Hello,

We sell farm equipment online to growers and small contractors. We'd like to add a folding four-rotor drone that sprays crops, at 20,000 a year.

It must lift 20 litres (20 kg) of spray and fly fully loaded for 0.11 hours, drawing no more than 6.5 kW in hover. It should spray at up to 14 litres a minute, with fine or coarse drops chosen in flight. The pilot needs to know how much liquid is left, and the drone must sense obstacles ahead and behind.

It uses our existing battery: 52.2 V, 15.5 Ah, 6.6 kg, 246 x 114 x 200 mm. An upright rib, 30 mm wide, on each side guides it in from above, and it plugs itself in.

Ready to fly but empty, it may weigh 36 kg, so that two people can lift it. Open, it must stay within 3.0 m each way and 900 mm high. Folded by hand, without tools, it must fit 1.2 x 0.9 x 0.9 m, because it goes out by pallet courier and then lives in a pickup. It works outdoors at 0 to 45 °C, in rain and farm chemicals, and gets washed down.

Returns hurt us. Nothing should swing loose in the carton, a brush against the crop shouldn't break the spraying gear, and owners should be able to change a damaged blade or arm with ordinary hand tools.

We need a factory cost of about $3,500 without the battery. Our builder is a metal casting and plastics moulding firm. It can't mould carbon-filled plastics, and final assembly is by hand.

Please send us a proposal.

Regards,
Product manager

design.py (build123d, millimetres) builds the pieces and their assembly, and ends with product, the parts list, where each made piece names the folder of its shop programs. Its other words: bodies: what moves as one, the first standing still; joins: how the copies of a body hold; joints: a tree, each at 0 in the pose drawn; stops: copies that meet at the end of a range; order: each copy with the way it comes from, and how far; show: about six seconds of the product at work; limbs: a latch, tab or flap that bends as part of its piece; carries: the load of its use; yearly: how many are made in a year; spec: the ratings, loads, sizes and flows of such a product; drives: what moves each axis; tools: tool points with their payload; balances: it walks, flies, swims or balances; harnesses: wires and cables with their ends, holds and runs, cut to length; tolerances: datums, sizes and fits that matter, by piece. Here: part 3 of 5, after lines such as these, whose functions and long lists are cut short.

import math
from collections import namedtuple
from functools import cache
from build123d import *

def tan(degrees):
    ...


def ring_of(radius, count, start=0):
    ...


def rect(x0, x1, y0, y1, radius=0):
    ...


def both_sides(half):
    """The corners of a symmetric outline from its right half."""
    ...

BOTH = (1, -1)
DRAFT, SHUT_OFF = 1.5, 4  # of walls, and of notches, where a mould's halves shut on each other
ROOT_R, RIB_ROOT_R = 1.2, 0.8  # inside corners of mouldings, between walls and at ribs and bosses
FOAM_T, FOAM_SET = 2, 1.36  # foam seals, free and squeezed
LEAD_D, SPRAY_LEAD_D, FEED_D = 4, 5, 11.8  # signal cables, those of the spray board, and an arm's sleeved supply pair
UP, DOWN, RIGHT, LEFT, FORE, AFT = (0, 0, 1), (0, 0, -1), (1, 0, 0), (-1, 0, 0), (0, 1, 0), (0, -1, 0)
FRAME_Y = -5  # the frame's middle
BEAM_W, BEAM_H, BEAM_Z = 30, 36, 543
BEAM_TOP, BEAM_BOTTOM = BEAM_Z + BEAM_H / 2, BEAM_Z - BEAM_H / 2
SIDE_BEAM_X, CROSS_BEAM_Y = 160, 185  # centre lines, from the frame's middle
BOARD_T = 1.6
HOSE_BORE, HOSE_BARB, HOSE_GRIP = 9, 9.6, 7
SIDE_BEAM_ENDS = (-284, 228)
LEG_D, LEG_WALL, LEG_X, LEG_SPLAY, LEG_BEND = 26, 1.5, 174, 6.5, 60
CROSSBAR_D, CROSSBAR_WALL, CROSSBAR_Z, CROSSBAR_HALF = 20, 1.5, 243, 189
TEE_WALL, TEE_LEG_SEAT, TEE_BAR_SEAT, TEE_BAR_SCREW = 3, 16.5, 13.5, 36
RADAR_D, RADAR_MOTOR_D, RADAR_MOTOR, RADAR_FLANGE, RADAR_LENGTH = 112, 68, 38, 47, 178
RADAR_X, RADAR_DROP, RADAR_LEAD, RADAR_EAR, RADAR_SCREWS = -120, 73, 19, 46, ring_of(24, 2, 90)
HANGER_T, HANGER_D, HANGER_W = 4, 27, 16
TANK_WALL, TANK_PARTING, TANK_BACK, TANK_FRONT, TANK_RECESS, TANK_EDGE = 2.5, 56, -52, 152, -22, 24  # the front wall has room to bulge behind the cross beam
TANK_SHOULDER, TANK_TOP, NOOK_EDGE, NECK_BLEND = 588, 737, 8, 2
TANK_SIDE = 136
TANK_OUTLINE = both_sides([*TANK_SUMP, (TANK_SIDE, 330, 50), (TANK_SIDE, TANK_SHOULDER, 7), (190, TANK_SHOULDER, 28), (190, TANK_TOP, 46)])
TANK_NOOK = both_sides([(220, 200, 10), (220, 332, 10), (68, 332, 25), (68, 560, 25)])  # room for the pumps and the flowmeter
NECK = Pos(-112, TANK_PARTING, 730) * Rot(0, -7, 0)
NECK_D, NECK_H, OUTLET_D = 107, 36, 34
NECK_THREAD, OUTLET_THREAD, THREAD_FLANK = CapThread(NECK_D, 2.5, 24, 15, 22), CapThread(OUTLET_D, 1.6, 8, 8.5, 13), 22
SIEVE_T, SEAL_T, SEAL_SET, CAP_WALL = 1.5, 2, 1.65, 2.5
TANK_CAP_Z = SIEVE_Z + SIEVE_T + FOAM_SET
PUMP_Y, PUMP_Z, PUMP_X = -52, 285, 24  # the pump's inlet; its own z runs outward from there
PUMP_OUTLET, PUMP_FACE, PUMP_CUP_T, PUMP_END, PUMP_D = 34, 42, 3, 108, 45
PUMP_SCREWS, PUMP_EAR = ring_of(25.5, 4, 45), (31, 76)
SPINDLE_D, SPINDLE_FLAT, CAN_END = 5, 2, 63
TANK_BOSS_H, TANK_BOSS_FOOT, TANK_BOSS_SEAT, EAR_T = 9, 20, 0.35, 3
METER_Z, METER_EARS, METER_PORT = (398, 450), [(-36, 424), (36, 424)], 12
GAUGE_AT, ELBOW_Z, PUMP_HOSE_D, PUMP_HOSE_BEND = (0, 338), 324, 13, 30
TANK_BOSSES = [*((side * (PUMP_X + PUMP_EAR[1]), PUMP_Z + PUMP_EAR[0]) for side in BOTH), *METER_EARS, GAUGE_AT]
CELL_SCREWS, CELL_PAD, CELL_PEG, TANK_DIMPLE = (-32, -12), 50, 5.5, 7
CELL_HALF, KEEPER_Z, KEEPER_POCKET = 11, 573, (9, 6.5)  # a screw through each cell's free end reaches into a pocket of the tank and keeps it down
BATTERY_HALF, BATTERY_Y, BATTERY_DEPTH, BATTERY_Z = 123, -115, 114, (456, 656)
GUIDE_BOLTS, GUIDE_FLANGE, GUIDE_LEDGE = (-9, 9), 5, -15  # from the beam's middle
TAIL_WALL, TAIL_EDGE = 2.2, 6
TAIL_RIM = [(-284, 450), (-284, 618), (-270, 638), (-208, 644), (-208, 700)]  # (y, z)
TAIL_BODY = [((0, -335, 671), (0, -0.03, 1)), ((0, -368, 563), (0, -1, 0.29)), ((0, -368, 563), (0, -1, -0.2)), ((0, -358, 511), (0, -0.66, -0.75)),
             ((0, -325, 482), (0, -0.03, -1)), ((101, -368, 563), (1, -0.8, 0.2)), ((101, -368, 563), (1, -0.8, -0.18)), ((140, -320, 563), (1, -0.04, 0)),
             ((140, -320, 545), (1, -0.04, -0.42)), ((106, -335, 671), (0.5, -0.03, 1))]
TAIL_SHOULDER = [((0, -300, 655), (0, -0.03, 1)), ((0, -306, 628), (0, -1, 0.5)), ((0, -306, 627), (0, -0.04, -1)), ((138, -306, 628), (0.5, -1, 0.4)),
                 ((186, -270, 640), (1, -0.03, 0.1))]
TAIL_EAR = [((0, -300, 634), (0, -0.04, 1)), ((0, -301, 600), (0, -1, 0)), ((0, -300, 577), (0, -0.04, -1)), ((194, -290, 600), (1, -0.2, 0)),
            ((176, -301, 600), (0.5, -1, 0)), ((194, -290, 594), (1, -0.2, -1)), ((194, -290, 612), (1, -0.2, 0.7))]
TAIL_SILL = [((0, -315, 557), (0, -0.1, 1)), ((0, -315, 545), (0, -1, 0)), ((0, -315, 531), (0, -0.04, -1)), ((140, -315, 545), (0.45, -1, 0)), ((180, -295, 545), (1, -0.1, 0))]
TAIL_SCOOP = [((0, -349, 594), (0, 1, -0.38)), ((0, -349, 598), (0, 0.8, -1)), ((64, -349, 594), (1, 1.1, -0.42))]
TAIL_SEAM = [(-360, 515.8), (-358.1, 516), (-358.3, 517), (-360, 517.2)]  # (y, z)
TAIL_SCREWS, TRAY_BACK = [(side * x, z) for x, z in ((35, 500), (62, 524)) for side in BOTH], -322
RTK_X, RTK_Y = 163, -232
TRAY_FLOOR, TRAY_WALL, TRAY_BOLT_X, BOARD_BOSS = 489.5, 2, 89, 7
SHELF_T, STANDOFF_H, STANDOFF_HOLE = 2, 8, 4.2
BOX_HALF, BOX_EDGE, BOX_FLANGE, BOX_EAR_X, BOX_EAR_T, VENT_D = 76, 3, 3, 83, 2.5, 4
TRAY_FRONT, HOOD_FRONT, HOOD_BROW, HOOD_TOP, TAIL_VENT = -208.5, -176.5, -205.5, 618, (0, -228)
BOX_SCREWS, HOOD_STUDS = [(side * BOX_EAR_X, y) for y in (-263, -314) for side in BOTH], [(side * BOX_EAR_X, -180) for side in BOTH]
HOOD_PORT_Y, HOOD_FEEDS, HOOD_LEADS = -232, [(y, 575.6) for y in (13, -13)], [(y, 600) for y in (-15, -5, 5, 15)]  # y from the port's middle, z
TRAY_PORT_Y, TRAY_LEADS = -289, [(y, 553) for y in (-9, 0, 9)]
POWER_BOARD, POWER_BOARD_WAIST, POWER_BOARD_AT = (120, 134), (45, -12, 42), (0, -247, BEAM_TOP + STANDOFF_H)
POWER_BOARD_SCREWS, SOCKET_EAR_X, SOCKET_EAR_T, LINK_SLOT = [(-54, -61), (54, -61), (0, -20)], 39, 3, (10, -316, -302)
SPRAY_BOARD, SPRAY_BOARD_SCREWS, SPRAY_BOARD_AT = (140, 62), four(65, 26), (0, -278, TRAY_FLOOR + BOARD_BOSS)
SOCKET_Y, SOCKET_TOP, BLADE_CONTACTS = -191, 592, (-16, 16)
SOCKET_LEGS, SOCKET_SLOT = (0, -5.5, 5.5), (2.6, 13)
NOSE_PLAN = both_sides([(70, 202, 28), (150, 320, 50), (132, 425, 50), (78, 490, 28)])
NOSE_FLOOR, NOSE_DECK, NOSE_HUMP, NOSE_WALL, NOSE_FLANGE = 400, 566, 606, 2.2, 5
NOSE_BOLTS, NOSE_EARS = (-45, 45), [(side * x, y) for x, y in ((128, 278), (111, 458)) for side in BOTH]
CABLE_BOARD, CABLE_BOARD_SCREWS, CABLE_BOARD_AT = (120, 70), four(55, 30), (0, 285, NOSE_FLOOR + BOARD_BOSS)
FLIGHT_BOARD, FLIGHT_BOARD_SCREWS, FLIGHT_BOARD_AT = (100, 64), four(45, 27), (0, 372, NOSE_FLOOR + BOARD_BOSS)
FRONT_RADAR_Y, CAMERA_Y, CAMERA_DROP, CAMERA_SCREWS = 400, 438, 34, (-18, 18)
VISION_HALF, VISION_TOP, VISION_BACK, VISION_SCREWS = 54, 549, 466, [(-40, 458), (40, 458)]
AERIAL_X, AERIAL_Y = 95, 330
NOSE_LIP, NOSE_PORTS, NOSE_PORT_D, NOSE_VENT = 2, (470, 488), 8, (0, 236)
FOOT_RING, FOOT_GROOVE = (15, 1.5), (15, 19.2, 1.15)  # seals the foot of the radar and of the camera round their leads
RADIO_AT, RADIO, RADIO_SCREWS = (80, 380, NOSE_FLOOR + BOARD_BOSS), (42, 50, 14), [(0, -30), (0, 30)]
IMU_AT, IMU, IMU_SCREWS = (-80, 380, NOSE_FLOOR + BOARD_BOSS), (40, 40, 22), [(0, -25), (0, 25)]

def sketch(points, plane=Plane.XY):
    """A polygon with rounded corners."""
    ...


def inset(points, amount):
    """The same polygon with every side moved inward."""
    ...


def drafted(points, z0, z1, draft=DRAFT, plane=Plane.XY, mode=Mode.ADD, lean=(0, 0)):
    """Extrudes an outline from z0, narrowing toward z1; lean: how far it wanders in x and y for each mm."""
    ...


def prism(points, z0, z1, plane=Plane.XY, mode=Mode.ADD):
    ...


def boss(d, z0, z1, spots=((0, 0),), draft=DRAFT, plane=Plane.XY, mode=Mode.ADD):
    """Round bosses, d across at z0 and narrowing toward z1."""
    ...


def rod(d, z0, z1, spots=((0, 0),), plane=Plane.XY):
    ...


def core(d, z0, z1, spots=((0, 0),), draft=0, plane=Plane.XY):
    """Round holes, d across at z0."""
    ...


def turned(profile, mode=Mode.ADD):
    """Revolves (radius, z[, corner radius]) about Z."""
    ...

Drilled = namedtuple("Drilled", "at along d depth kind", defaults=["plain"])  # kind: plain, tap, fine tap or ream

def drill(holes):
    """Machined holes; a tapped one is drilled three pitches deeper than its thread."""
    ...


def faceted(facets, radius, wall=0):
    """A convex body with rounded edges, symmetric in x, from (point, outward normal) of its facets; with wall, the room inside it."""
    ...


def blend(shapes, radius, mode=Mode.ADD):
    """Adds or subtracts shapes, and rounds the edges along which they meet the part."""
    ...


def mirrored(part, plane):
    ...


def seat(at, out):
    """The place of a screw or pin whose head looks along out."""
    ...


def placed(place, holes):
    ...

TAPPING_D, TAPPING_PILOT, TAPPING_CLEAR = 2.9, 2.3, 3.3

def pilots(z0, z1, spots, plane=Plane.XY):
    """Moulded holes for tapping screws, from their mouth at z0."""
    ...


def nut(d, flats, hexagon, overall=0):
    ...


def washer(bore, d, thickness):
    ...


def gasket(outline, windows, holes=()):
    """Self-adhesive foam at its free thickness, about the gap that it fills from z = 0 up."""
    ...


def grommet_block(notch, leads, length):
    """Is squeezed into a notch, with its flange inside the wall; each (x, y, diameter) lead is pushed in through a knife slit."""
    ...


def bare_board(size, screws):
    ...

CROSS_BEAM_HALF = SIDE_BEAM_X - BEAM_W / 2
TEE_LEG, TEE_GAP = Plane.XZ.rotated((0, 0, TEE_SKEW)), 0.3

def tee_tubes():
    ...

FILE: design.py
@cache
def make_tee_half_a():
    """Half of the clamp that joins the crossbar, along -x, to a leg."""
    with BuildPart() as tee:
        rod(LEG_D + 2 * TEE_WALL, -24, 24, plane=TEE_LEG)
        rod(CROSSBAR_D + 2 * TEE_WALL, -47, 0, plane=Plane.YZ)
        split(bisect_by=Plane.XY.offset(TEE_GAP))
        drafted([(-36, -12), (-8, -23), (19.5, -9), (19.5, 9), (-13, 21), (-36, 12)], TEE_GAP, 3, draft=3)
        drafted(rect(-46, 30, -22.5, 22.5), TEE_GAP, 20, mode=Mode.INTERSECT)
        boss(11, 12, TEE_LEG_SEAT, draft=5)
        boss(11, 9, TEE_BAR_SEAT, [(-TEE_BAR_SCREW, 0)], draft=5)
        add(tee_tubes(), mode=Mode.SUBTRACT)
        core(4.5, 0, 20, [(0, 0), (-TEE_BAR_SCREW, 0)])
    return tee.part


def make_tee_half_b():
    return mirrored(make_tee_half_a(), Plane.XZ)


def radar_hanger(drop):
    """A collar on the crossbar, with an arm along +x that ends drop from it."""
    arm = [(0, -12.5), (drop + 8, -8, 6), (drop + 8, 8, 6), (0, 12.5)]
    with BuildPart() as hanger:
        drafted(arm, 0, HANGER_T + 4)
        drafted(inset(arm, 2.2), HANGER_T + 4, HANGER_T, mode=Mode.SUBTRACT)
        boss(HANGER_D, 0, HANGER_W, draft=0.6)
        core(CROSSBAR_D + 0.5, 0, HANGER_W, draft=0.6)
        core(4.5, 0, HANGER_T, [(drop, 0)])
        core(4.4, -15, 15, [(0, HANGER_W / 2)], plane=Plane.XZ)
    return hanger.part


def make_radar_hanger_long():
    return radar_hanger(RADAR_DROP)


def make_radar_hanger_short():
    return radar_hanger(RADAR_DROP - RADAR_EAR)


def make_radar_base():
    with BuildPart() as base:
        turned([(0, 0), (RADAR_MOTOR_D / 2, 0, 4), (RADAR_MOTOR_D / 2, RADAR_MOTOR), (RADAR_D / 2, RADAR_MOTOR, 2), (RADAR_D / 2, RADAR_FLANGE), (0, RADAR_FLANGE)])
        for z in (12, 18, 24):  # cooling grooves
            turned(rect(RADAR_MOTOR_D / 2 - 2, 40, z, z + 2.5), Mode.SUBTRACT)
        core(10.1, 8, RADAR_FLANGE)
        core(36.6, 13.9, 32.1)
        core(4, 0, 10, RADAR_SCREWS)
        add(Pos(RADAR_LEAD, 0, 0) * washer(*FOOT_GROOVE), mode=Mode.SUBTRACT)
        core(4, RADAR_MOTOR, RADAR_MOTOR + 8, [(RADAR_EAR, 0)])
    return base.part


def make_radar_dome():
    radius = RADAR_D / 2
    with BuildPart() as dome:
        turned([(radius, RADAR_FLANGE), (radius - 1, RADAR_LENGTH, 6), (0, RADAR_LENGTH), (0, RADAR_LENGTH - 10), (7, RADAR_LENGTH - 10),
                (7, RADAR_LENGTH - 2), (radius - 3, RADAR_LENGTH - 2, 4), (radius - 2, RADAR_FLANGE)])
        turned(rect(radius - 10, radius - 8.8, RADAR_LENGTH - 0.7, RADAR_LENGTH), Mode.SUBTRACT)  # seam of the end cap
        core(4, RADAR_LENGTH - 8, RADAR_LENGTH)
    return dome.part


def make_radar_array():
    with BuildPart() as array:
        rod(10, 9, RADAR_FLANGE + 8)
        rod(36, 14, 32)
        prism(rect(-44, 44, -5, 5, 2), RADAR_FLANGE + 6, RADAR_LENGTH - 16)
    return array.part


# ---------------------------------------------------------------- tank
@cache
def tank_body(wall):
    """In the product's coordinates; with wall, the room inside."""
    with BuildPart() as block:
        for end in (TANK_BACK + wall, TANK_FRONT - wall):
            drafted(inset(TANK_OUTLINE, wall), -TANK_PARTING, -end, 1, Plane.XZ)
        fillet(block.faces().filter_by(Plane.XZ).edges(), TANK_EDGE - wall)
    with BuildPart() as nook:
        drafted(inset(TANK_NOOK, -0.6 * wall), -TANK_RECESS - wall, 1 - TANK_BACK, -30, Plane.XZ)
        fillet(nook.faces().sort_by(Axis.Y)[-1].edges(), NOOK_EDGE + wall)
    with BuildPart() as neck:
        rod(NECK_D - 2 * wall, -32, NECK_H, plane=Plane(NECK))
    with BuildPart() as pocket:
        radius, depth = KEEPER_POCKET[0] / 2 + wall, KEEPER_POCKET[1] + wall
        turned([(0, 1), (radius, 1), (radius - (depth + 1) * tan(5), -depth, 0.8 + wall), (0, -depth)])
    with BuildPart() as body:
        add(block.part)
        add(nook.part, mode=Mode.SUBTRACT)
        shaped = fillet(new_edges(block.part, nook.part, combined=body.part), NOOK_EDGE - wall)
        add(neck.part)
        fillet(new_edges(shaped, neck.part, combined=body.part), NECK_BLEND + wall)
        with Locations([(side * SIDE_BEAM_X, TANK_PARTING, TANK_SHOULDER) for side in BOTH]):  # for the load cells' pegs
            Sphere(TANK_DIMPLE + wall, rotation=(0, 0, 90), mode=Mode.SUBTRACT)
        add([seat((side * TANK_SIDE, TANK_PARTING, KEEPER_Z), (side, 0, 0)) * pocket.part for side in BOTH], mode=Mode.SUBTRACT)
    return body.part


OUTLET_HOLE = 24
TANK_HOLES = placed(NECK.inverse(), [Drilled((0, TANK_RECESS, PUMP_Z), FORE, OUTLET_HOLE, 5)])


def thread_ribs(thread, cap_z):
    """The four starts of a moulded thread; they run out before the parting plane, y = 0."""
    root, (under, rise) = thread.d / 2, (cap_z - thread.drop - thread.lead / 8, thread.depth * tan(THREAD_FLANK))
    over = under + thread.depth + 0.8
    profile = [(root - thread.depth / 2, under - rise), (root + thread.depth, under + rise / 2), (root + thread.depth, over - rise / 2), (root - thread.depth / 2, over + rise)]
    quarter = Solid.sweep(sketch(profile, Plane.XZ), Wire([Edge.make_helix(thread.lead, thread.lead / 4, root)]), is_frenet=True)
    span = Solid.extrude(sketch([(0.22 * root, 0), (0.97 * root, 0), (0.93 * root, 1.2 * root), (0.26 * root, 1.2 * root)]), (0, 0, cap_z))
    pair = [quarter & span, Rot(0, 0, 90) * quarter & span.mirror(Plane.YZ)]
    return [Rot(0, 0, angle) * rib.solid() for angle in (0, 180) for rib in pair]


def tank_outside():
    with BuildPart() as outside:
        add(NECK.inverse() * tank_body(0))
        add(thread_ribs(NECK_THREAD, TANK_CAP_Z))
        core(TANK_BOSS_FOOT, -TANK_RECESS, -TANK_RECESS - TANK_BOSS_SEAT, TANK_BOSSES, 30, Plane(NECK.inverse() * Plane.XZ.location))
    return outside.part


def make_tank():
    """About its filler neck."""
    with BuildPart() as tank:
        add(tank_outside())
        add(NECK.inverse() * tank_body(TANK_WALL), mode=Mode.SUBTRACT)
        add(thread_ribs(NECK_THREAD._replace(d=NECK_D - 2 * TANK_WALL, depth=0.8), TANK_CAP_Z + 0.85), mode=Mode.SUBTRACT)  # the blown wall follows the thread
        drill(TANK_HOLES)
    return tank.part


SIEVE_DEPTH, SIEVE_MOUTH = 40, 46.5  # passes a neck that has kept the parison's whole wall
CAP_SEAL = (2 * SIEVE_MOUTH - 0.7, NECK_D + 0.3, FOAM_T)


def make_tank_sieve():
    """Hangs in the neck."""
    rim, mouth = NECK_D / 2 - 0.1, SIEVE_MOUTH
    with BuildPart() as sieve:
        turned([(0, -SIEVE_DEPTH), (mouth - 5, -SIEVE_DEPTH, 4), (mouth, 0), (rim, 0), (rim, SIEVE_T), (mouth - SIEVE_T + 0.2, SIEVE_T),
                (mouth - 5 - SIEVE_T + 0.2, SIEVE_T - SIEVE_DEPTH, 2.5), (0, SIEVE_T - SIEVE_DEPTH)])
        core(4, -SIEVE_DEPTH, SIEVE_T - SIEVE_DEPTH, [spot for k in (1, 2, 3, 4) for spot in ring_of(9 * k, 6 * k)])
    return sieve.part


def make_cap_seal():
    return washer(*CAP_SEAL)


CAP_GRIP, CAP_GRIP_H, CAP_PILOT = rect(-13, 46, -22, 22, 12), 5, 4


def cap_bore(thread):
    return thread.d / 2 + thread.depth + 0.1


def cap_windows(thread):
    """The mould reaches each lug through the top, outside the seal, and needn't unscrew."""
    lean = (CAP_WALL + thread.drop + 2) * tan(SHUT_OFF)
    middle, half, outer = (thread.d + thread.depth) / 2, thread.d / 14 + lean, cap_bore(thread) + 0.6
    flank = Plane((middle, 0, -thread.drop), z_dir=(-tan(THREAD_FLANK), -thread.lead / (2 * math.pi * middle), 1))
    with BuildPart() as window:
        drafted(rect(thread.d / 2 + 0.2 - lean, outer + 2, -half, half), CAP_WALL, -thread.skirt, SHUT_OFF)
        drafted(rect(0, outer, -outer, outer), CAP_WALL, -thread.skirt, 0.8, mode=Mode.INTERSECT)
        split(bisect_by=flank)
    return [Rot(0, 0, angle) * window.part for angle in range(45, 360, 90)]


def screw_cap(thread, ribs):
    """The inside of its top lies on z = 0."""
    bore, skirt = cap_bore(thread), thread.skirt
    outer = bore + CAP_WALL
    turned([(0, 0), (bore, 0), (bore + skirt * tan(0.8), -skirt), (outer + 0.6, -skirt), (outer, CAP_WALL, 1), (0, CAP_WALL)])
    for k in range(ribs):
        drafted(rect(outer - 1, outer + 3.5, -1.3, 1.3), -skirt, 0, 1, Plane.XY.rotated((0, 0, 360 * k / ribs)))
    for angle in range(45, 360, 90):
        drafted(rect(thread.d / 2 + 0.2, bore + 1, -thread.d / 14, thread.d / 14), 1.5 - thread.drop, -3 - thread.drop, 1, Plane.XY.rotated((0, 0, angle)))
    add(cap_windows(thread), mode=Mode.SUBTRACT)


def make_tank_cap():
    with BuildPart() as cap:
        screw_cap(NECK_THREAD, 20)
        boss(2 * SIEVE_MOUTH, 0, 0.15 - FOAM_SET, draft=0.5)  # keeps the seal, and saves it from being crushed
        core(CAP_SEAL[0] - 3, 0.15 - FOAM_SET, 0, draft=2)
        for angle in range(45, 360, 45):  # these centre the sieve
            drafted(rect(SIEVE_MOUTH - 8, SIEVE_MOUTH - SIEVE_T + 0.2, -1.1, 1.1), 0, -CAP_PILOT, 7, Plane.XY.rotated((0, 0, angle)))
        drafted(CAP_GRIP, CAP_WALL, CAP_WALL + CAP_GRIP_H, draft=10)
        drafted(inset(CAP_GRIP, CAP_WALL), 0, CAP_GRIP_H, draft=10, mode=Mode.SUBTRACT)
        core(3.5, CAP_GRIP_H, CAP_GRIP_H + CAP_WALL, [(0, 0), *ring_of(5.5, 4)])
    return cap.part


def make_vent_valve():
    """Lets air in as fast as the pumps draw, and no liquid out."""
    with BuildPart() as valve:
        turned([(0, -1.6), (3, -1.6), (9, -0.5), (9, 0), (1.75, 0), (1.75, CAP_WALL), (2.3, CAP_WALL), (1, CAP_WALL + 2), (0, CAP_WALL + 2)])
    return valve.part


def make_tank_boss():
    """Spin-welded into its seat on the tank."""
    with BuildPart() as stud:
        boss(TANK_BOSS_FOOT, 0, -TANK_BOSS_SEAT, draft=30)
        boss(TANK_BOSS_FOOT, 0, 2, draft=3)
        boss(7.5, 2, TANK_BOSS_H)
        core(TAPPING_PILOT, 1.2, TANK_BOSS_H)
    return stud.part


OUTLET_BACK, OUTLET_ARM, PUMP_SPIGOT, PUMP_END_PLAY = 30, 36, 20, 0.8
INLET_RING, INLET_GROOVE, INLET_LEAD_IN = (17, 2), (2, 4.8), 2.4  # seals on its diameter, wherever the pump comes to lie
FILTER_BORE, FILTER_SEAL = 21, (OUTLET_D - 10.5, OUTLET_D - 0.6, SEAL_T)


def make_tank_outlet():
    """A cross round the filter, z rearward, with a socket for each pump."""
    front = PUMP_Y - TANK_RECESS
    with BuildPart() as outlet:
        boss(OUTLET_D + 0.6, 0, OUTLET_BACK, draft=0.6)
        boss(OUTLET_D + 0.6, 0, front, draft=2)
        boss(OUTLET_HOLE - 0.2, front, front - 3)
        for side in BOTH:
            boss(PUMP_SPIGOT + 5.6, 0, side * OUTLET_ARM, draft=0.7, plane=Plane.YZ)
        add([Rot(0, 0, 90) * rib for rib in thread_ribs(OUTLET_THREAD, OUTLET_BACK + SEAL_SET)])
        core(OUTLET_D - 4, OUTLET_BACK, front + 3, draft=0.8)
        boss(FILTER_BORE - 0.1, front + 3, front + 7, draft=2)
        core(FILTER_BORE - 3, front + 7, front - 3, draft=1)
        for side in BOTH:
            core(PUMP_SPIGOT + 0.4, side * OUTLET_ARM, side * (PUMP_X - PUMP_END_PLAY), draft=0.5, plane=Plane.YZ)
            core(PUMP_SPIGOT + 2, side * OUTLET_ARM, side * (OUTLET_ARM - INLET_LEAD_IN), draft=20, plane=Plane.YZ)
            core(15.5, side * (PUMP_X - PUMP_END_PLAY), side * 8, draft=0.5, plane=Plane.YZ)
    return outlet.part


def make_filter_cap():
    with BuildPart() as cap:
        screw_cap(OUTLET_THREAD, 8)
        boss(FILTER_BORE - 0.1, 0, -4, draft=2)
        core(FILTER_BORE - 3, -4, 0, draft=2)
    return cap.part


def make_filter_seal():
    return washer(*FILTER_SEAL)

def make_outlet_filter():
    """The cage of the strainer, without the mesh over its windows."""
    length = OUTLET_BACK + SEAL_SET + TANK_RECESS - PUMP_Y - 3
    with BuildPart() as cage:
        add(washer(FILTER_BORE, FILTER_BORE + 2, length))
        for angle in (0, 60, 120):
            prism(rect(-4, 4, 6, length - 6, 2), -FILTER_BORE, FILTER_BORE, Plane.XZ.rotated((0, 0, angle)), Mode.SUBTRACT)
    return cage.part


# ---------------------------------------------------------------- pump: z outward, x up
PUMP_NOZZLE, PUMP_FLOOR = 29, 26.5


def pump_housing_moulding():
    """Three spokes in the inlet carry the spindle's front end and the thrust ring."""
    radius, spigot = PUMP_D / 2, PUMP_SPIGOT / 2
    with BuildPart() as housing:
        turned([(7, 0), (spigot - 0.8, 0), (spigot - 0.1, 1), (spigot + 0.15, 24), (radius - 0.3, 24, 3), (radius, PUMP_OUTLET),
                (radius - 0.2, PUMP_FACE), (radius - 3.4, PUMP_FACE), (radius - 3.7, PUMP_FLOOR, 1), (6.7, PUMP_FLOOR)])
        rod(12.5, radius - 3, PUMP_NOZZLE, [(0, PUMP_OUTLET)], Plane.YZ)
        for end in (PUMP_FACE, PUMP_OUTLET - 4):
            boss(7, PUMP_OUTLET, end, PUMP_SCREWS)
        core(8, radius - 6, PUMP_NOZZLE, [(0, PUMP_OUTLET)], plane=Plane.YZ)
        pilots(PUMP_FACE, PUMP_OUTLET - 2.5, PUMP_SCREWS)
        turned([(0, PUMP_FLOOR - 9), (1.5, PUMP_FLOOR - 9), (4.3, PUMP_FLOOR), (4.1, THRUST_Z), (0, THRUST_Z)])
        for angle in (0, 120, 240):
            drafted(rect(0, 7.6, -0.9, 0.9), PUMP_FLOOR, PUMP_FLOOR - 8, 1, Plane.XY.rotated((0, 0, angle)))
        core(SPINDLE_D + 0.2, THRUST_Z, SPINDLE_TIP - 0.5, draft=0.5)
        core(3.6, SPINDLE_TIP - 0.5, PUMP_FLOOR - 3, draft=6)
    return housing.part


def make_pump_housing():
    with BuildPart() as housing:
        add(pump_housing_moulding())
        turned(rect(INLET_RING[0] / 2, PUMP_SPIGOT, *INLET_GROOVE), Mode.SUBTRACT)
    return housing.part


PUMP_FLANGE = rect(-23.5, 23.5, -23.5, 23.5, 5)
PUMP_RING = (39, 1.5, 1.15)  # O-ring bore and cord, groove depth


def make_pump_cup():
    """Closes the wet side, moulded over the spindle's rear end and the rear thrust ring; the drive's magnets turn round it."""
    back, (bore, cord, groove), (_, ring_d, ring_t) = PUMP_FACE + PUMP_CUP_T, PUMP_RING, THRUST_RING
    with BuildPart() as cup:
        drafted(PUMP_FLANGE, PUMP_FACE, back)
        boss(25.6, back, CAN_END + 1.5, draft=0.6)
        foot, shoulder = cup.edges(Select.LAST).filter_by(GeomType.CIRCLE).sort_by(Axis.Z)
        fillet(foot, ROOT_R)
        fillet(shoulder, 2 * ROOT_R)
        boss(ring_d + 4, CAN_END + 1.5, CAN_END + ring_t + 2)
        fillet(cup.edges(Select.LAST).filter_by(GeomType.CIRCLE), RIB_ROOT_R)
        boss(10, CAN_END + ring_t + 2, CAN_END + 7)
        fillet(cup.edges(Select.LAST).sort_by(Axis.Z)[0], RIB_ROOT_R)
        core(23, PUMP_FACE, CAN_END, draft=0.6)
        fillet(cup.edges(Select.LAST).filter_by(GeomType.CIRCLE), ROOT_R)
        add(cup_insert(), mode=Mode.SUBTRACT)
        turned(rect(bore / 2 - 0.2, bore / 2 + cord + 0.2, PUMP_FACE, PUMP_FACE + groove), Mode.SUBTRACT)
        core(TAPPING_CLEAR, PUMP_FACE, back, PUMP_SCREWS)
    return cup.part


IMPELLER_BACK, PUMP_MAGNET_Z, IMPELLER_MAGNET = 40.5, 48, (12.5, 21, 20)
SPINDLE_TIP, SPINDLE_END = 28.5, CAN_END + 5.5
THRUST_RING, THRUST_Z, IMPELLER_BUSH = (SPINDLE_D + 0.1, 10, 2), 36, (SPINDLE_D + 0.06, 9, 24.5)  # the bush's face takes the suction's pull
IMPELLER_END = THRUST_Z + THRUST_RING[2] + IMPELLER_BUSH[2] - 0.5  # the bush stands out of it: in a dry pump the magnets draw it onto the rear ring
IMPELLER_HOLES = [Drilled((0, 0, CAN_END), DOWN, IMPELLER_BUSH[1], 26, "ream")]


def make_pump_spindle():
    """Its flats keep it, and the thrust rings, from turning."""
    with BuildPart() as spindle:
        rod(SPINDLE_D, SPINDLE_TIP, SPINDLE_END)
        chamfer(spindle.edges().filter_by(GeomType.CIRCLE), 0.3)
        for z0, z1 in ((SPINDLE_TIP, THRUST_Z + THRUST_RING[2] + 0.5), (CAN_END, SPINDLE_END)):
            prism(rect(SPINDLE_FLAT, 4, -3, 3), z0, z1, mode=Mode.SUBTRACT)
    return spindle.part


def make_thrust_ring():
    with BuildPart() as ring:
        add(washer(*THRUST_RING))
        prism(rect(SPINDLE_FLAT + 0.05, 3, -2, 2), 0, THRUST_RING[2])
    return ring.part


def cup_insert():
    """The spindle with the rear thrust ring against the shoulder of its flat."""
    with BuildPart() as insert:
        add(make_pump_spindle())
        rod(THRUST_RING[1], CAN_END, CAN_END + THRUST_RING[2])
    return insert.part


def impeller_moulding():
    """Moulded through its ring magnet, with a head behind it."""
    bore, _, length = IMPELLER_MAGNET
    with BuildPart() as impeller:
        boss(35, IMPELLER_BACK, IMPELLER_BACK - 2)
        rod(bore, IMPELLER_BACK, IMPELLER_BACK + length)
        boss(bore + 2, IMPELLER_BACK + length, IMPELLER_END)
        for angle in range(0, 360, 60):
            drafted(rect(7.5, 16, 3.2, 4.8), IMPELLER_BACK - 2, PUMP_FLOOR + 0.7, 0.8, Plane.XY.rotated((0, 0, angle)))
        core(IMPELLER_BUSH[1] - 0.3, CAN_END, IMPELLER_BACK - 2, draft=0.7)
    return impeller.part


def make_pump_impeller():
    with BuildPart() as impeller:
        add(impeller_moulding())
        drill(IMPELLER_HOLES)
    return impeller.part


def pump_motor(side):
    """Its ear lies on a boss of the tank."""
    face, (x, z) = PUMP_FACE + PUMP_CUP_T, PUMP_EAR
    top = BOSS_TOP - PUMP_Y
    with BuildPart() as motor:
        prism(PUMP_FLANGE, face, face + 4)
        turned([(0, face), (21, face), (21, 76), (20, 77), (20, PUMP_END, 4), (0, PUMP_END)])
        prism([(u, -side * v) for u, v in ((17, 0), (26.5, top - EAR_T), (x + 6, top - EAR_T), (x + 6, top), (24.5, top), (14, 2))], z - 7, z + 7)
        core(TAPPING_CLEAR, -30, 30, [PUMP_EAR], plane=Plane.XZ)
        core(37, face, 76)
        core(6.1, 76, PUMP_END - 4)
        core(20.6, 81.9, 98.1)
        core(TAPPING_CLEAR, face, face + 4, PUMP_SCREWS)
    return motor.part


def make_pump_rotor():
    with BuildPart() as rotor:
        rod(35, PUMP_MAGNET_Z, 75)
        core(27, PUMP_MAGNET_Z, 72)
        rod(6, 75, PUMP_END - 5)
        rod(20, 82, 98)
    return rotor.part


ELBOW_REACH = PUMP_X + PUMP_OUTLET - METER_PORT - PUMP_HOSE_BEND


def make_pump_elbow():
    """About its knee, the outlet toward -x."""
    foot = PUMP_Z + PUMP_NOZZLE - ELBOW_Z
    with BuildPart() as elbow:
        turned([(0, foot - 7), (4, foot - 7), (4, foot), (7.5, foot), (7.5, 8, 3), (0, 8)])
        rod(12, -8, 0, plane=Plane.YZ)
        prism(ring_of(9.5, 6), -ELBOW_REACH, -8, Plane.YZ)
        core(PUMP_HOSE_D, -ELBOW_REACH, HOSE_GRIP - ELBOW_REACH, plane=Plane.YZ)
        rod(HOSE_BARB, -ELBOW_REACH, HOSE_GRIP - ELBOW_REACH, plane=Plane.YZ)
        core(6.4, foot - 7, 4)
        core(6, -ELBOW_REACH - 2, 0, plane=Plane.YZ)
    return elbow.part


def make_pump_hose():
    with BuildPart() as hose:
        with BuildLine(Plane.XZ):
            Line((HOSE_GRIP, 0), (0, 0))
            JernArc((0, 0), (-1, 0), PUMP_HOSE_BEND, -90)
            Line((-PUMP_HOSE_BEND, PUMP_HOSE_BEND), (-PUMP_HOSE_BEND, METER_Z[0] - ELBOW_Z))
        with BuildSketch(Plane.YZ.offset(HOSE_GRIP)):
            Circle(PUMP_HOSE_D / 2)
            Circle(HOSE_BORE / 2, mode=Mode.SUBTRACT)
        sweep()
    return hose.part


BOSS_TOP = TANK_RECESS - TANK_BOSS_H
METER_BACK, METER_OUTLET_Z = PUMP_Y - 16, METER_Z[1] - 14


def make_flowmeter():
    low, high = METER_Z
    with BuildPart() as meter:
        prism(rect(-28, 28, low, high, 6), -BOSS_TOP, -METER_BACK, Plane.XZ)
        prism(rect(-42, 42, METER_EARS[0][1] - 7, METER_EARS[0][1] + 7, 4), -BOSS_TOP, EAR_T - BOSS_TOP, Plane.XZ)
        core(TAPPING_CLEAR, 0, 60, METER_EARS, plane=Plane.XZ)
        for side in BOTH:
            add(Pos(side * METER_PORT, PUMP_Y, low - 9) * nut(PUMP_HOSE_D, 16.5, 9))  # union nut
            rod(HOSE_BARB, low - 10, low, [(side * METER_PORT, PUMP_Y)])
            rod(14, -METER_BACK, 4 - METER_BACK, [(side * METER_PORT, METER_OUTLET_Z)], Plane.XZ)
            core(7.4, low - 10, METER_OUTLET_Z + 5, [(side * METER_PORT, PUMP_Y)])
            core(7, -PUMP_Y, 4 - METER_BACK, [(side * METER_PORT, METER_OUTLET_Z)], plane=Plane.XZ)
    return meter.part


def make_level_gauge():
    """Senses the liquid through the tank's wall."""
    x, z = GAUGE_AT
    with BuildPart() as gauge:
        prism(rect(x - 7, x + 7, z - 22, z + 7, 4), -BOSS_TOP, EAR_T - BOSS_TOP, Plane.XZ)
        rod(22, -TANK_RECESS, EAR_T + 2 - BOSS_TOP, [(x, z - 21)], Plane.XZ)
        core(TAPPING_CLEAR, 0, 60, [GAUGE_AT], plane=Plane.XZ)
    return gauge.part


def make_load_cell():
    """A bending beam; its pad carries one shoulder of the tank, and its peg keeps that from sliding."""
    pad = [(TANK_PARTING + dy, TANK_SHOULDER + abs(dy) * tan(1)) for dy in (CELL_PAD, 0, -CELL_PAD)]
    lug = [(TANK_PARTING + dy, z) for dy, z in ((-12, BEAM_TOP + 10), (-7, KEEPER_Z - 7), (7, KEEPER_Z - 7), (12, BEAM_TOP + 10))]
    side = [(-42, BEAM_TOP), (-2, BEAM_TOP), (-2, BEAM_TOP + 10), *lug, (pad[0][0], BEAM_TOP + 10), *pad, (pad[2][0], TANK_SHOULDER - 3), (-42, TANK_SHOULDER - 3)]
    with BuildPart() as cell:
        prism(side, -CELL_HALF, CELL_HALF, Plane.YZ)
        core(6, -CELL_HALF, CELL_HALF, [(TANK_PARTING, KEEPER_Z)], plane=Plane.YZ)
        with Locations((0, TANK_PARTING, TANK_SHOULDER)):
            Sphere(CELL_PEG, rotation=(0, 0, 90))
        core(9, -CELL_HALF, CELL_HALF, [(2, BEAM_TOP + 17), (9, BEAM_TOP + 17)], plane=Plane.YZ)
        core(5, BEAM_TOP, BEAM_TOP + 12, [(0, y) for y in CELL_SCREWS])
    return cell.part


# ---------------------------------------------------------------- battery
GUIDE_DEPTH, GUIDE_BACK, GUIDE_PLAY, BATTERY_RIB, BATTERY_RIB_TOP = 16, 3, 0.3, 15, BATTERY_Z[1] - 25
GUIDE_TOP, GUIDE_ROOT_R = 80, GUIDE_BACK / 2
HOOK_HEIGHT, HOOK_DEPTH, TONGUE_ROOT, TONGUE_HALF = BATTERY_RIB_TOP + GUIDE_PLAY - BEAM_Z, 3, 45, 7
TONGUE = [(TONGUE_ROOT - 1, 0), (HOOK_HEIGHT + 26, 0), (HOOK_HEIGHT + 25.8, 2.4), (HOOK_HEIGHT + 10, 2.4), (HOOK_HEIGHT + 1.5, GUIDE_BACK + HOOK_DEPTH),
          (HOOK_HEIGHT + 0.05, GUIDE_BACK + HOOK_DEPTH), (HOOK_HEIGHT, 2.2, RIB_ROOT_R), (TONGUE_ROOT, GUIDE_BACK), (TONGUE_ROOT - 1, GUIDE_BACK)]
GUIDE_HOLES = [Drilled((x, BEAM_H / 2 + GUIDE_FLANGE + 1, -BEAM_W / 2), AFT, 5.5, GUIDE_FLANGE + 2) for x in GUIDE_BOLTS]


def guide_moulding(latch):
    """A channel that hangs on the side beam, z toward the battery, whose rib stands on the ledge; a thumb bends the latch's tongue aside."""
    side, top = BATTERY_RIB + GUIDE_PLAY, BEAM_H / 2
    channel = both_sides([(side, GUIDE_LEDGE + 0.04, GUIDE_ROOT_R + GUIDE_PLAY), (side, GUIDE_TOP - 11, 5), (side + 3.6, GUIDE_TOP + 3)])
    outer = both_sides([(side + 3.5, GUIDE_LEDGE - 4.5, 4), (side + 3.5, GUIDE_TOP - 11.5, 3), (side + 6.5, GUIDE_TOP)])
    with BuildPart() as guide:
        drafted(outer, 0, GUIDE_DEPTH, draft=1)
        drafted(channel, GUIDE_BACK, GUIDE_DEPTH, draft=-0.6, mode=Mode.SUBTRACT)
        floor = guide.faces(Select.LAST).filter_by(Plane.XY).sort_by_distance((0, 0, GUIDE_BACK))[0]
        fillet(floor.edges().sort_by(Axis.Y)[:-1], GUIDE_ROOT_R)
        drafted(rect(-side - 1.5, side + 1.5, top - 0.04, top + GUIDE_FLANGE + 0.13, 1), 0, 7 - BEAM_W, draft=0.55)
        fillet(guide.edges(Select.LAST).group_by(Axis.Z)[-1], GUIDE_ROOT_R)
        if latch:
            drafted(rect(-TONGUE_HALF - 2, TONGUE_HALF + 2, TONGUE_ROOT, GUIDE_TOP + 3), 0, GUIDE_BACK, -1, mode=Mode.SUBTRACT)
            with BuildPart():
                prism(TONGUE, -TONGUE_HALF, TONGUE_HALF, Plane.YZ)
                drafted(rect(-TONGUE_HALF, TONGUE_HALF, 0, 150), 0, GUIDE_DEPTH, mode=Mode.INTERSECT)
    return guide.part


def battery_guide(latch):
    with BuildPart() as guide:
        add(guide_moulding(latch))
        drill(GUIDE_HOLES)
    return guide.part


def make_battery_guide():
    return battery_guide(False)


def make_battery_latch_guide():
    return battery_guide(True)


def make_battery():
    (low, high), back, front = BATTERY_Z, BATTERY_Y - BATTERY_DEPTH / 2, BATTERY_Y + BATTERY_DEPTH / 2
    reach = CROSS_BEAM_HALF - GUIDE_BACK - GUIDE_PLAY
    with BuildPart() as battery:
        prism(rect(-BATTERY_HALF, BATTERY_HALF, back, front, 14), low, high)
        fillet(battery.faces().filter_by(Plane.XY).edges(), 6)
        prism(rect(-reach, reach, BATTERY_Y - BATTERY_RIB, BATTERY_Y + BATTERY_RIB), BEAM_Z + GUIDE_LEDGE, BATTERY_RIB_TOP)
        fillet([edge for edge in battery.edges() if abs(edge.center().X) > BATTERY_HALF + 1], GUIDE_ROOT_R + GUIDE_PLAY)
        prism(rect(-38, 38, SOCKET_Y - 13, back + 5, 5), SOCKET_TOP + 0.5, high - 16)
        for x in BLADE_CONTACTS:
            prism(rect(x - 8, x + 8, SOCKET_Y - 1, SOCKET_Y + 1), SOCKET_TOP - 14, SOCKET_TOP + 1)
        prism(both_sides([(70, high), (52, high + 26, 20)]), -BATTERY_Y - 10, 10 - BATTERY_Y, Plane.XZ)  # handle
        prism(both_sides([(56, high), (45, high + 18, 12)]), -BATTERY_Y - 10, 10 - BATTERY_Y, Plane.XZ, Mode.SUBTRACT)
        rod(16, high, high + 2, [(90, BATTERY_Y)])  # main switch
        for x in range(-90, 91, 20):  # cooling channels
            prism(rect(x - 4, x + 4, back - 1, back + 3), low + 14, BEAM_BOTTOM - 6, mode=Mode.SUBTRACT)
    return battery.part


SOCKET_BODY = rect(-32, 32, SOCKET_Y - 11, SOCKET_Y + 11, 6)
SOCKET_NOSE, SOCKET_SCREWS = inset(SOCKET_BODY, 4), [(side * SOCKET_EAR_X, SOCKET_Y) for side in BOTH]
HOOD_STEP = SOCKET_TOP + 0.5 - FOAM_SET
SOCKET_SHOULDER, CONTACT_FOOT = HOOD_STEP - TRAY_WALL - FOAM_SET, SOCKET_TOP - 18
SOCKET_GASKET = (SOCKET_BODY, [SOCKET_NOSE])


def make_battery_socket():
    """Its ears are screwed through the board to the shelf, so that its solder carries no load; the blades touch only the sprung contacts."""
    foot = POWER_BOARD_AT[2] + BOARD_T
    with BuildPart() as socket:
        prism(SOCKET_BODY, foot, SOCKET_SHOULDER)
        prism(SOCKET_NOSE, SOCKET_SHOULDER, SOCKET_TOP)
        prism(rect(-SOCKET_EAR_X - 5, SOCKET_EAR_X + 5, SOCKET_Y - 5, SOCKET_Y + 5, 3), foot, foot + SOCKET_EAR_T)
        core(3.4, foot, foot + SOCKET_EAR_T, SOCKET_SCREWS)
        for x in BLADE_CONTACTS:
            prism(rect(x - 10, x + 10, SOCKET_Y - 3.5, SOCKET_Y + 3.5), CONTACT_FOOT, SOCKET_TOP, mode=Mode.SUBTRACT)
    return socket.part


def make_socket_contact():
    """Its flared leaves gather a blade that is 1.8 off its place, and follow it."""
    leaf = [(3.5, 0), (3.5, 4), (1.4, 12), (3.4, 17.3), (2.85, 17.5), (0.8, 12), (2.9, 3.9), (2.9, 0.6)]
    with BuildPart() as contact:
        prism(both_sides(leaf), -7.5, 7.5, Plane.YZ)
    return contact.part


def make_socket_gasket():
    return gasket(*SOCKET_GASKET)


# ---------------------------------------------------------------- tail
REAR_BEAM_Y, FRONT_BEAM_Y = FRAME_Y - CROSS_BEAM_Y, FRAME_Y + CROSS_BEAM_Y
TRAY_BOLTS = [(side * TRAY_BOLT_X, REAR_BEAM_Y) for side in BOTH]
TAIL_BOLTS = [(side * SIDE_BEAM_X, BEAM_Z) for side in BOTH]
SHELF_TOP = BEAM_TOP + SHELF_T
TRAY_RIM, HOOD_RIM = BEAM_TOP - FOAM_SET, SHELF_TOP + FOAM_SET
TAIL_SCREW_FEET = [(x, TRAY_BACK + (TRAY_RIM - z - 5) * tan(DRAFT), z) for x, z in TAIL_SCREWS]


def on_board(at, screws):
    return [(at[0] + x, at[1] + y) for x, y in screws]


def tail_skin(wall):
    """The tail with its shoulders, ears, sills and scoop; with wall, the room inside."""
    body, shoulders, ears, sills = (faceted([*facets, ((0, -150 - 10 * k, 0), FORE)], TAIL_EDGE, wall) for k, facets in enumerate((TAIL_BODY, TAIL_SHOULDER, TAIL_EAR, TAIL_SILL)))
    with BuildPart() as skin:
        add(body)
        for pair in (ears, shoulders, sills):
            blend(pair, ROOT_R + wall)
        blend(faceted([*TAIL_SCOOP, ((0, -420, 0), AFT), ((0, 0, 720), UP)], 2, -wall), ROOT_R + TAIL_WALL - wall, Mode.SUBTRACT)
    return skin.part


def make_tail_cover():
    bolt_foot = -SIDE_BEAM_ENDS[0]
    with BuildPart() as room:
        add(tail_skin(TAIL_WALL))
        core(12, bolt_foot - 1, 380, TAIL_BOLTS, -1, Plane.XZ)
        fillet(room.edges(Select.NEW), ROOT_R)
        for x, y, z in TAIL_SCREW_FEET:
            core(10, -y, 380, [(x, z)], -1, Plane.XZ)
            fillet(room.edges(Select.NEW), ROOT_R)
    with BuildPart() as cover:
        add(tail_skin(0))
        add(room.part, mode=Mode.SUBTRACT)
        prism([*TAIL_RIM, (0, 700), (0, 450)], -250, 250, Plane.YZ, Mode.SUBTRACT)
        core(8.2, bolt_foot + 3, 380, TAIL_BOLTS, -1, Plane.XZ)
        core(4.5, bolt_foot, bolt_foot + 3, TAIL_BOLTS, plane=Plane.XZ)
        for x, y, z in TAIL_SCREW_FEET:
            core(6.4, 2.5 - y, 380, [(x, z)], -1, Plane.XZ)
            core(TAPPING_CLEAR, -y, 2.5 - y, [(x, z)], plane=Plane.XZ)
        prism(TAIL_SEAM, -110, 110, Plane.YZ, Mode.SUBTRACT)
        for side in BOTH:
            prism(antenna_slot(side), 650, 665, mode=Mode.SUBTRACT)
    return cover.part


def antenna_slot(side):
    return [(side * RTK_X + x, y, *r) for x, y, *r in both_sides([(4.9, RTK_Y - 5.3, 5), (4.9 + 35 * tan(SHUT_OFF), RTK_Y + 30)])]


def make_rtk_antenna():
    with BuildPart() as antenna:
        turned([(0, -9), (5, -9), (5, 0), (22, 0), (20.5, 20), (18.5, 22), (17.5, 47, 3), (0, 47)])
    return antenna.part


TRAY_PLAN, HOOD_PLAN = (rect(-BOX_HALF, BOX_HALF, TRAY_BACK, front, 6) for front in (TRAY_FRONT, HOOD_FRONT))
TRAY_NOTCH, HOOD_NOTCH = both_sides([(15, 546, 3), (16, TRAY_RIM)]), both_sides([(20, 607, 3), (23, HOOD_RIM)])
TRAY_GASKET, HOOD_GASKET = ((inset(plan, -BOX_FLANGE), [inset(plan, TRAY_WALL + 1)]) for plan in (TRAY_PLAN, HOOD_PLAN))
TRAY_HOLES = [Drilled(foot, FORE, TAPPING_PILOT, 7.6) for foot in TAIL_SCREW_FEET]


def board_bosses(at, screws):
    boss(6.6, at[2] - BOARD_BOSS, at[2], on_board(at, screws))
    fillet(edges(Select.LAST).group_by(Axis.Z)[0], RIB_ROOT_R)
    pilots(at[2], at[2] - BOARD_BOSS, on_board(at, screws))


def box_shell(plan, rim, end, wall):
    """From the open rim to the closed end; with wall, the room inside."""
    with BuildPart() as shell:
        drafted(inset(plan, wall), rim, end + math.copysign(wall, rim - end))
        fillet(shell.edges().group_by(Axis.Z)[-(end > rim)], BOX_EDGE - wall)
    return shell.part


def box_flange(plan, rim, away, ears, screws):
    """The flange on the gasket, with its ears; pads at the screws set the squeeze."""
    drafted(inset(plan, -BOX_FLANGE), rim, rim + away * BOX_EAR_T)
    fillet(edges(Select.NEW), ROOT_R)
    for x, y in ears[::2]:
        drafted(rect(-x - 4.5, x + 4.5, y - 4.5, y + 4.5, 4), rim, rim + away * BOX_EAR_T)
    boss(7, rim, rim - away * FOAM_SET, screws)


def box_notches(notch, y):
    return [Solid.extrude(sketch(notch, Plane.YZ.shift_origin((0, y, 0)).offset(side * (BOX_HALF - 6))), (side * 10, 0, 0)) for side in BOTH]


def tail_tray_moulding():
    """Carries the spray board under the shelf."""
    under = TRAY_FLOOR - TRAY_WALL
    with BuildPart() as tray:
        add(box_shell(TRAY_PLAN, TRAY_RIM, under, 0))
        box_flange(TRAY_PLAN, TRAY_RIM, -1, BOX_SCREWS, BOX_SCREWS)
        boss(7, TRAY_RIM, TRAY_RIM - 8, BOX_SCREWS)
        pilots(BEAM_TOP, BEAM_TOP - 8, BOX_SCREWS)
        add([box_shell(TRAY_PLAN, TRAY_RIM, under, TRAY_WALL), *box_notches(TRAY_NOTCH, TRAY_PORT_Y)], mode=Mode.SUBTRACT)
        for x, z in TAIL_SCREWS:
            drafted(rect(x - 2.9, x + 2.9, TRAY_BACK + 2.2, TRAY_BACK + 11), TRAY_FLOOR, z + 4, draft=0.6)
        board_bosses(SPRAY_BOARD_AT, SPRAY_BOARD_SCREWS)
        core(VENT_D, under, TRAY_FLOOR, [TAIL_VENT])
    return tray.part


def make_tail_tray():
    with BuildPart() as tray:
        add(tail_tray_moulding())
        drill(TRAY_HOLES)
    return tray.part


def hood_shell(wall):
    """Stepped down under the battery's plug; with wall, the room inside."""
    top, step = HOOD_TOP - wall, HOOD_STEP - wall
    brow = [(HOOD_BROW - wall - (z - HOOD_RIM) * tan(DRAFT), z, radius) for z, radius in ((step, ROOT_R + wall), (top, BOX_EDGE + 1 - wall))]
    with BuildPart() as shell:
        drafted(inset(HOOD_PLAN, wall), HOOD_RIM, HOOD_TOP + 1)
        prism([(HOOD_FRONT, step), *brow, (TRAY_BACK, top), (TRAY_BACK, HOOD_TOP + 2), (HOOD_FRONT, HOOD_TOP + 2)], -BOX_HALF, BOX_HALF, Plane.YZ, Mode.SUBTRACT)
        fillet(shell.edges(Select.NEW), BOX_EDGE - wall)
    return shell.part


def make_power_hood():
    """Shuts the power board in; the battery's socket looks through its step, between two gaskets."""
    stud = BEAM_TOP + STANDOFF_H
    with BuildPart() as hood:
        add(hood_shell(0))
        box_flange(HOOD_PLAN, HOOD_RIM, 1, BOX_SCREWS + HOOD_STUDS, BOX_SCREWS)
        boss(8.4, HOOD_RIM, stud + BOARD_T, HOOD_STUDS)
        add([hood_shell(TRAY_WALL), *box_notches(HOOD_NOTCH, HOOD_PORT_Y)], mode=Mode.SUBTRACT)
        prism(inset(SOCKET_NOSE, -0.6), HOOD_STEP - TRAY_WALL, HOOD_STEP, mode=Mode.SUBTRACT)
        core(TAPPING_CLEAR, SHELF_TOP, HOOD_RIM + BOX_EAR_T, BOX_SCREWS)
        core(STANDOFF_HOLE + 0.8, HOOD_RIM, stud, HOOD_STUDS, 1)
        core(3.4, stud, stud + BOARD_T, HOOD_STUDS)
    return hood.part


def make_hood_gasket():
    return gasket(*HOOD_GASKET)


def make_tray_gasket():
    return gasket(*TRAY_GASKET)


def make_hood_grommet():
    return grommet_block(HOOD_NOTCH, [*((*at, FEED_D) for at in HOOD_FEEDS), *((*at, LEAD_D) for at in HOOD_LEADS)], 3.5)


def make_tray_grommet():
    return grommet_block(TRAY_NOTCH, [(*at, SPRAY_LEAD_D) for at in TRAY_LEADS], 3.5)


SHELF_OUTLINE = both_sides([(89, -326, 5), (89, -206, 3), (95.5, -199, 3), (95.5, -173.3, 4)])
SHELF_SLOT = rect(-LINK_SLOT[0], *LINK_SLOT, 4)
STANDOFFS = [*on_board(POWER_BOARD_AT, POWER_BOARD_SCREWS), *HOOD_STUDS, *SOCKET_SCREWS]
SHELF_HOLES = {5.5: TRAY_BOLTS, STANDOFF_HOLE: STANDOFFS, TAPPING_CLEAR: BOX_SCREWS}


def make_board_shelf():
    """Carries the power board on the rear cross beam, and is the tray's lid."""
    with BuildPart() as shelf:
        prism(SHELF_OUTLINE, 0, SHELF_T)
        prism(SHELF_SLOT, 0, SHELF_T, mode=Mode.SUBTRACT)
        for d, spots in SHELF_HOLES.items():
            core(d, 0, SHELF_T, spots)
    return shelf.part


POWER_BOARD_HOLES = [*POWER_BOARD_SCREWS, *((x, y - POWER_BOARD_AT[1]) for x, y in SOCKET_SCREWS)]


def power_board_outline():
    """Waisted for the arms' plugs, and notched for the link to the spray board."""
    (x, y), (waist, low, high), (half, _, slot) = (size / 2 for size in POWER_BOARD), POWER_BOARD_WAIST, LINK_SLOT
    return both_sides([(half - 2, slot - POWER_BOARD_AT[1]), (half, slot - POWER_BOARD_AT[1] - 2), (half, -y), (x, -y), (x, low), (waist + 2, low), (waist, low + 2),
                       (waist, high - 2), (waist + 2, high), (x, high), (x, y)])


def make_power_board():
    with BuildPart() as board:
        prism(power_board_outline(), 0, BOARD_T)
        core(3.2, 0, BOARD_T, POWER_BOARD_HOLES)
        with BuildSketch(), Locations([(x + dx, SOCKET_Y - POWER_BOARD_AT[1]) for x in BLADE_CONTACTS for dx in SOCKET_LEGS]):
            SlotOverall(SOCKET_SLOT[1], SOCKET_SLOT[0], rotation=90)
        extrude(amount=BOARD_T, mode=Mode.SUBTRACT)
    return board.part


def make_vent_patch():
    with BuildPart() as patch:
        rod(12, 0, 0.3)
    return patch.part


def make_spray_board():
    return bare_board(SPRAY_BOARD, SPRAY_BOARD_SCREWS)


# ---------------------------------------------------------------- nose
NOSE_UNDER, NOSE_RIM = NOSE_FLOOR - NOSE_WALL, BEAM_BOTTOM + FOAM_SET
NOSE_TAPER, NOSE_CREASE_R = 8, 4
NOSE_TAB_HALF, NOSE_TAB_Y = 15, 198  # the cover's gate lies on this tab, clear of the gasket
NOSE_TONGUE = both_sides([(82, FRONT_BEAM_Y - 15, 6), (109, 263, 1)])


def nose_tub(wall):
    with BuildPart() as tub:
        drafted(inset(NOSE_PLAN, wall), BEAM_BOTTOM, NOSE_UNDER + wall, NOSE_TAPER)
        fillet(tub.edges().group_by(Axis.Z)[0], 9 - wall)
    return tub.part


def nose_port(side, z):
    """Where a lead enters the tub's slanting wall, z outward."""
    start, end = (Vector(x, y, z) for x, y, _ in NOSE_PLAN[:2])
    along = (end - start).normalized()
    at = start + along * 35 + Vector(-along.Y, along.X) * (BEAM_BOTTOM - z) * tan(NOSE_TAPER)
    return seat((side * at.X, at.Y, z), (side * along.Y, -along.X, -tan(NOSE_TAPER)))


NOSE_GROMMETS = [nose_port(side, z) for side in BOTH for z in NOSE_PORTS]
NOSE_HOLES = [hole for port in NOSE_GROMMETS for hole in placed(port, [Drilled((0, 0, 0), DOWN, NOSE_PORT_D, 4)])]
NOSE_GASKET = (inset(NOSE_PLAN, -NOSE_LIP), [inset(NOSE_PLAN, NOSE_WALL + 0.8)])
NOSE_UNITS = [(CABLE_BOARD_AT, CABLE_BOARD_SCREWS), (FLIGHT_BOARD_AT, FLIGHT_BOARD_SCREWS), (RADIO_AT, RADIO_SCREWS), (IMU_AT, IMU_SCREWS)]


def nose_tray_moulding():
    with BuildPart() as tongue:
        add(nose_tub(0))
        prism(inset(NOSE_PLAN, -60), BEAM_BOTTOM - NOSE_FLANGE, BEAM_BOTTOM)
        fillet(tongue.edges(Select.NEW), NOSE_FLANGE / 2)
        drafted(NOSE_TONGUE, BEAM_BOTTOM, BEAM_BOTTOM - 2 * NOSE_FLANGE, draft=3, mode=Mode.INTERSECT)
    with BuildPart() as tray:
        add(nose_tub(0))
        drafted(inset(NOSE_PLAN, -NOSE_LIP), BEAM_BOTTOM, BEAM_BOTTOM - EAR_T, draft=3)
        fillet(tray.edges(Select.NEW), ROOT_R)
        add(tongue.part)
        for x in (bolt + side * 7 for bolt in NOSE_BOLTS for side in BOTH):  # a gusset each side of each bolt
            gusset = [rect(x - 1.7, x + 1.7, FRONT_BEAM_Y - 14, 222), rect(x - 0.7, x + 0.7, 215, 222)]
            loft([sketch(gusset[0], Plane.XY.offset(BEAM_BOTTOM - 2)), sketch(gusset[1], Plane.XY.offset(NOSE_FLOOR + 12))], ruled=True)
            fillet(tray.edges(Select.NEW).filter_by(Axis.X, reverse=True), RIB_ROOT_R)
        boss(13, BEAM_BOTTOM, BEAM_BOTTOM - EAR_T, NOSE_EARS, draft=3)
        add(nose_tub(NOSE_WALL), mode=Mode.SUBTRACT)
        for at, screws in NOSE_UNITS:
            board_bosses(at, screws)
        core(5.5, BEAM_BOTTOM - NOSE_FLANGE, BEAM_BOTTOM, [(x, FRONT_BEAM_Y) for x in NOSE_BOLTS])
        core(TAPPING_CLEAR, BEAM_BOTTOM - EAR_T, BEAM_BOTTOM, NOSE_EARS)
        core(3.4, NOSE_UNDER, NOSE_FLOOR, [(x, CAMERA_Y) for x in CAMERA_SCREWS])
        core(14, NOSE_UNDER, NOSE_FLOOR, [(0, CAMERA_Y)])
        core(10.4, NOSE_UNDER, NOSE_FLOOR, [(side * AERIAL_X, AERIAL_Y) for side in BOTH])
        core(VENT_D, NOSE_UNDER, NOSE_FLOOR, [NOSE_VENT])
    return tray.part


def make_nose_tray():
    with BuildPart() as tray:
        add(nose_tray_moulding())
        drill(NOSE_HOLES)
    return tray.part


def make_nose_gasket():
    return gasket(*NOSE_GASKET)


def make_nose_grommet():
    bore, groove, lip = LEAD_D / 2 - 0.1, NOSE_PORT_D / 2 + 0.1, NOSE_PORT_D / 2 + 0.9
    with BuildPart() as grommet:
        turned([(bore, 2), (6, 2, 1), (6, 0), (groove, 0), (groove, -2), (lip, -2), (groove - 0.8, -5), (bore, -5)])
    return grommet.part


def nose_lid(wall):
    hump = both_sides([(42, 230, 18), (72, 315, 30), (44, 352, 18)])
    levels = ((NOSE_RIM, wall), (VISION_TOP + 3 - 0.5 * wall, 4 + wall), (NOSE_DECK - wall, 22 + 0.35 * wall))
    with BuildPart() as lid:
        loft([sketch(inset(NOSE_PLAN, step), Plane.XY.offset(z)) for z, step in levels], ruled=True)
        for crease in lid.edges().filter_by(Plane.XY).group_by(Axis.Z)[1:]:
            fillet(crease, NOSE_CREASE_R - wall)
        drafted(inset(hump, 0.75 * wall), NOSE_DECK - wall, NOSE_HUMP - wall, draft=15)
        fillet(lid.edges(Select.LAST).group_by(Axis.Z)[0], ROOT_R + wall)
        fillet(lid.edges().group_by(Axis.Z)[-1], 6 - wall)
    return lid.part


VISION_NOTCH = both_sides([(VISION_HALF + 1, NOSE_RIM), (VISION_HALF, VISION_TOP, 4)])


def make_nose_cover():
    radar = [(x, FRONT_RADAR_Y + y) for x, y in RADAR_SCREWS]
    with BuildPart() as cover:
        add(nose_lid(0))
        drafted(inset(NOSE_PLAN, -NOSE_LIP), NOSE_RIM, NOSE_RIM + 2.5, draft=3)
        fillet(cover.edges(Select.NEW), ROOT_R)
        drafted(rect(-NOSE_TAB_HALF, NOSE_TAB_HALF, NOSE_TAB_Y, NOSE_TAB_Y + 6, 1.5), NOSE_RIM, NOSE_RIM + 2.5)
        boss(13, NOSE_RIM, NOSE_RIM + 2.5, NOSE_EARS, draft=3)
        for end in (BEAM_BOTTOM, BEAM_BOTTOM + 9):
            boss(6.6, NOSE_RIM, end, NOSE_EARS)
        add(nose_lid(NOSE_WALL), mode=Mode.SUBTRACT)
        boss(7, NOSE_DECK - 1, VISION_TOP, VISION_SCREWS, draft=1)
        pilots(VISION_TOP, VISION_TOP + 13, VISION_SCREWS)
        pilots(BEAM_BOTTOM, BEAM_BOTTOM + 7.5, NOSE_EARS)
        prism(VISION_NOTCH, -500, -478, Plane.XZ, Mode.SUBTRACT)
        core(4.5, NOSE_DECK - NOSE_WALL, NOSE_DECK, radar)
        core(14, NOSE_DECK - NOSE_WALL, NOSE_DECK, [(RADAR_LEAD, FRONT_RADAR_Y)])
    return cover.part


def make_cable_board():
    return bare_board(CABLE_BOARD, CABLE_BOARD_SCREWS)


def make_flight_board():
    return bare_board(FLIGHT_BOARD, FLIGHT_BOARD_SCREWS)


def cased_unit(size, screws):
    width, length, height = size
    with BuildPart() as case:
        prism(rect(-width / 2, width / 2, -length / 2, length / 2, 4), 0, height)
        prism(rect(-6, 6, screws[0][1] - 4, screws[1][1] + 4, 3), 0, BOARD_T)
        core(3.2, 0, BOARD_T, screws)
    return case.part

def make_vision_head():
    """Two cameras and two lamps in one sealed bar, bedded into the cover with sealant."""
    middle = (BEAM_BOTTOM + VISION_TOP) / 2
    with BuildPart() as head:
        prism(VISION_NOTCH, -496, -VISION_BACK, Plane.XZ)
        prism(rect(-47, 47, VISION_BACK - 14, VISION_BACK + 5, 4), VISION_TOP - EAR_T, VISION_TOP)
        core(TAPPING_CLEAR, VISION_TOP - EAR_T, VISION_TOP, VISION_SCREWS)
        core(17, -496, -493, [(side * 42, middle) for side in BOTH], 45, Plane.XZ)
        boss(15, -496, -498, [(side * 16, middle) for side in BOTH], 45, Plane.XZ)
    return head.part


def make_camera_yoke():
    with BuildPart() as yoke:
        prism(rect(-30, 30, -15, 15, 6), -9, 0)
        for side in BOTH:
            prism([(-12, -8), (12, -8), (12, -CAMERA_DROP - 12, 11), (-12, -CAMERA_DROP - 12, 11)], side * 18.2, side * 27, Plane.YZ)
        core(6.1, -25, 25, [(0, -CAMERA_DROP)], plane=Plane.YZ)
        core(3, -8, 0, [(x, 0) for x in CAMERA_SCREWS])
        add(Pos(0, 0, -FOOT_GROOVE[2]) * washer(*FOOT_GROOVE), mode=Mode.SUBTRACT)
    return yoke.part


def make_camera_head():
    with BuildPart() as head:
        rod(38, -18, 18, plane=Plane.YZ)
        fillet(head.edges().filter_by(GeomType.CIRCLE), 4)
        rod(6, -24, 24, plane=Plane.YZ)
        rod(18, -22, 0, plane=Plane.XZ)
        core(14, -22, -20, draft=45, plane=Plane.XZ)
    return head.part


def make_radio_antenna():
    with BuildPart() as antenna:
        turned([(0, 9), (5, 9), (5, 0), (9, 0), (7, -10), (5, -72, 4), (0, -72)])
    return antenna.part


# ---------------------------------------------------------------- places
def each(frames, places):
    return [frame * place for frame in frames for place in places]


def on(spots, z, out=UP):
    return [seat((x, y, z), out) for x, y in spots]


def across(spots, y, out=AFT):
    return [seat((x, y, z), out) for x, z in spots]


def copies(piece, places):
    return [place * piece for place in places]


def frame(at, x, z):
    return Plane(at, x_dir=x, z_dir=z).location
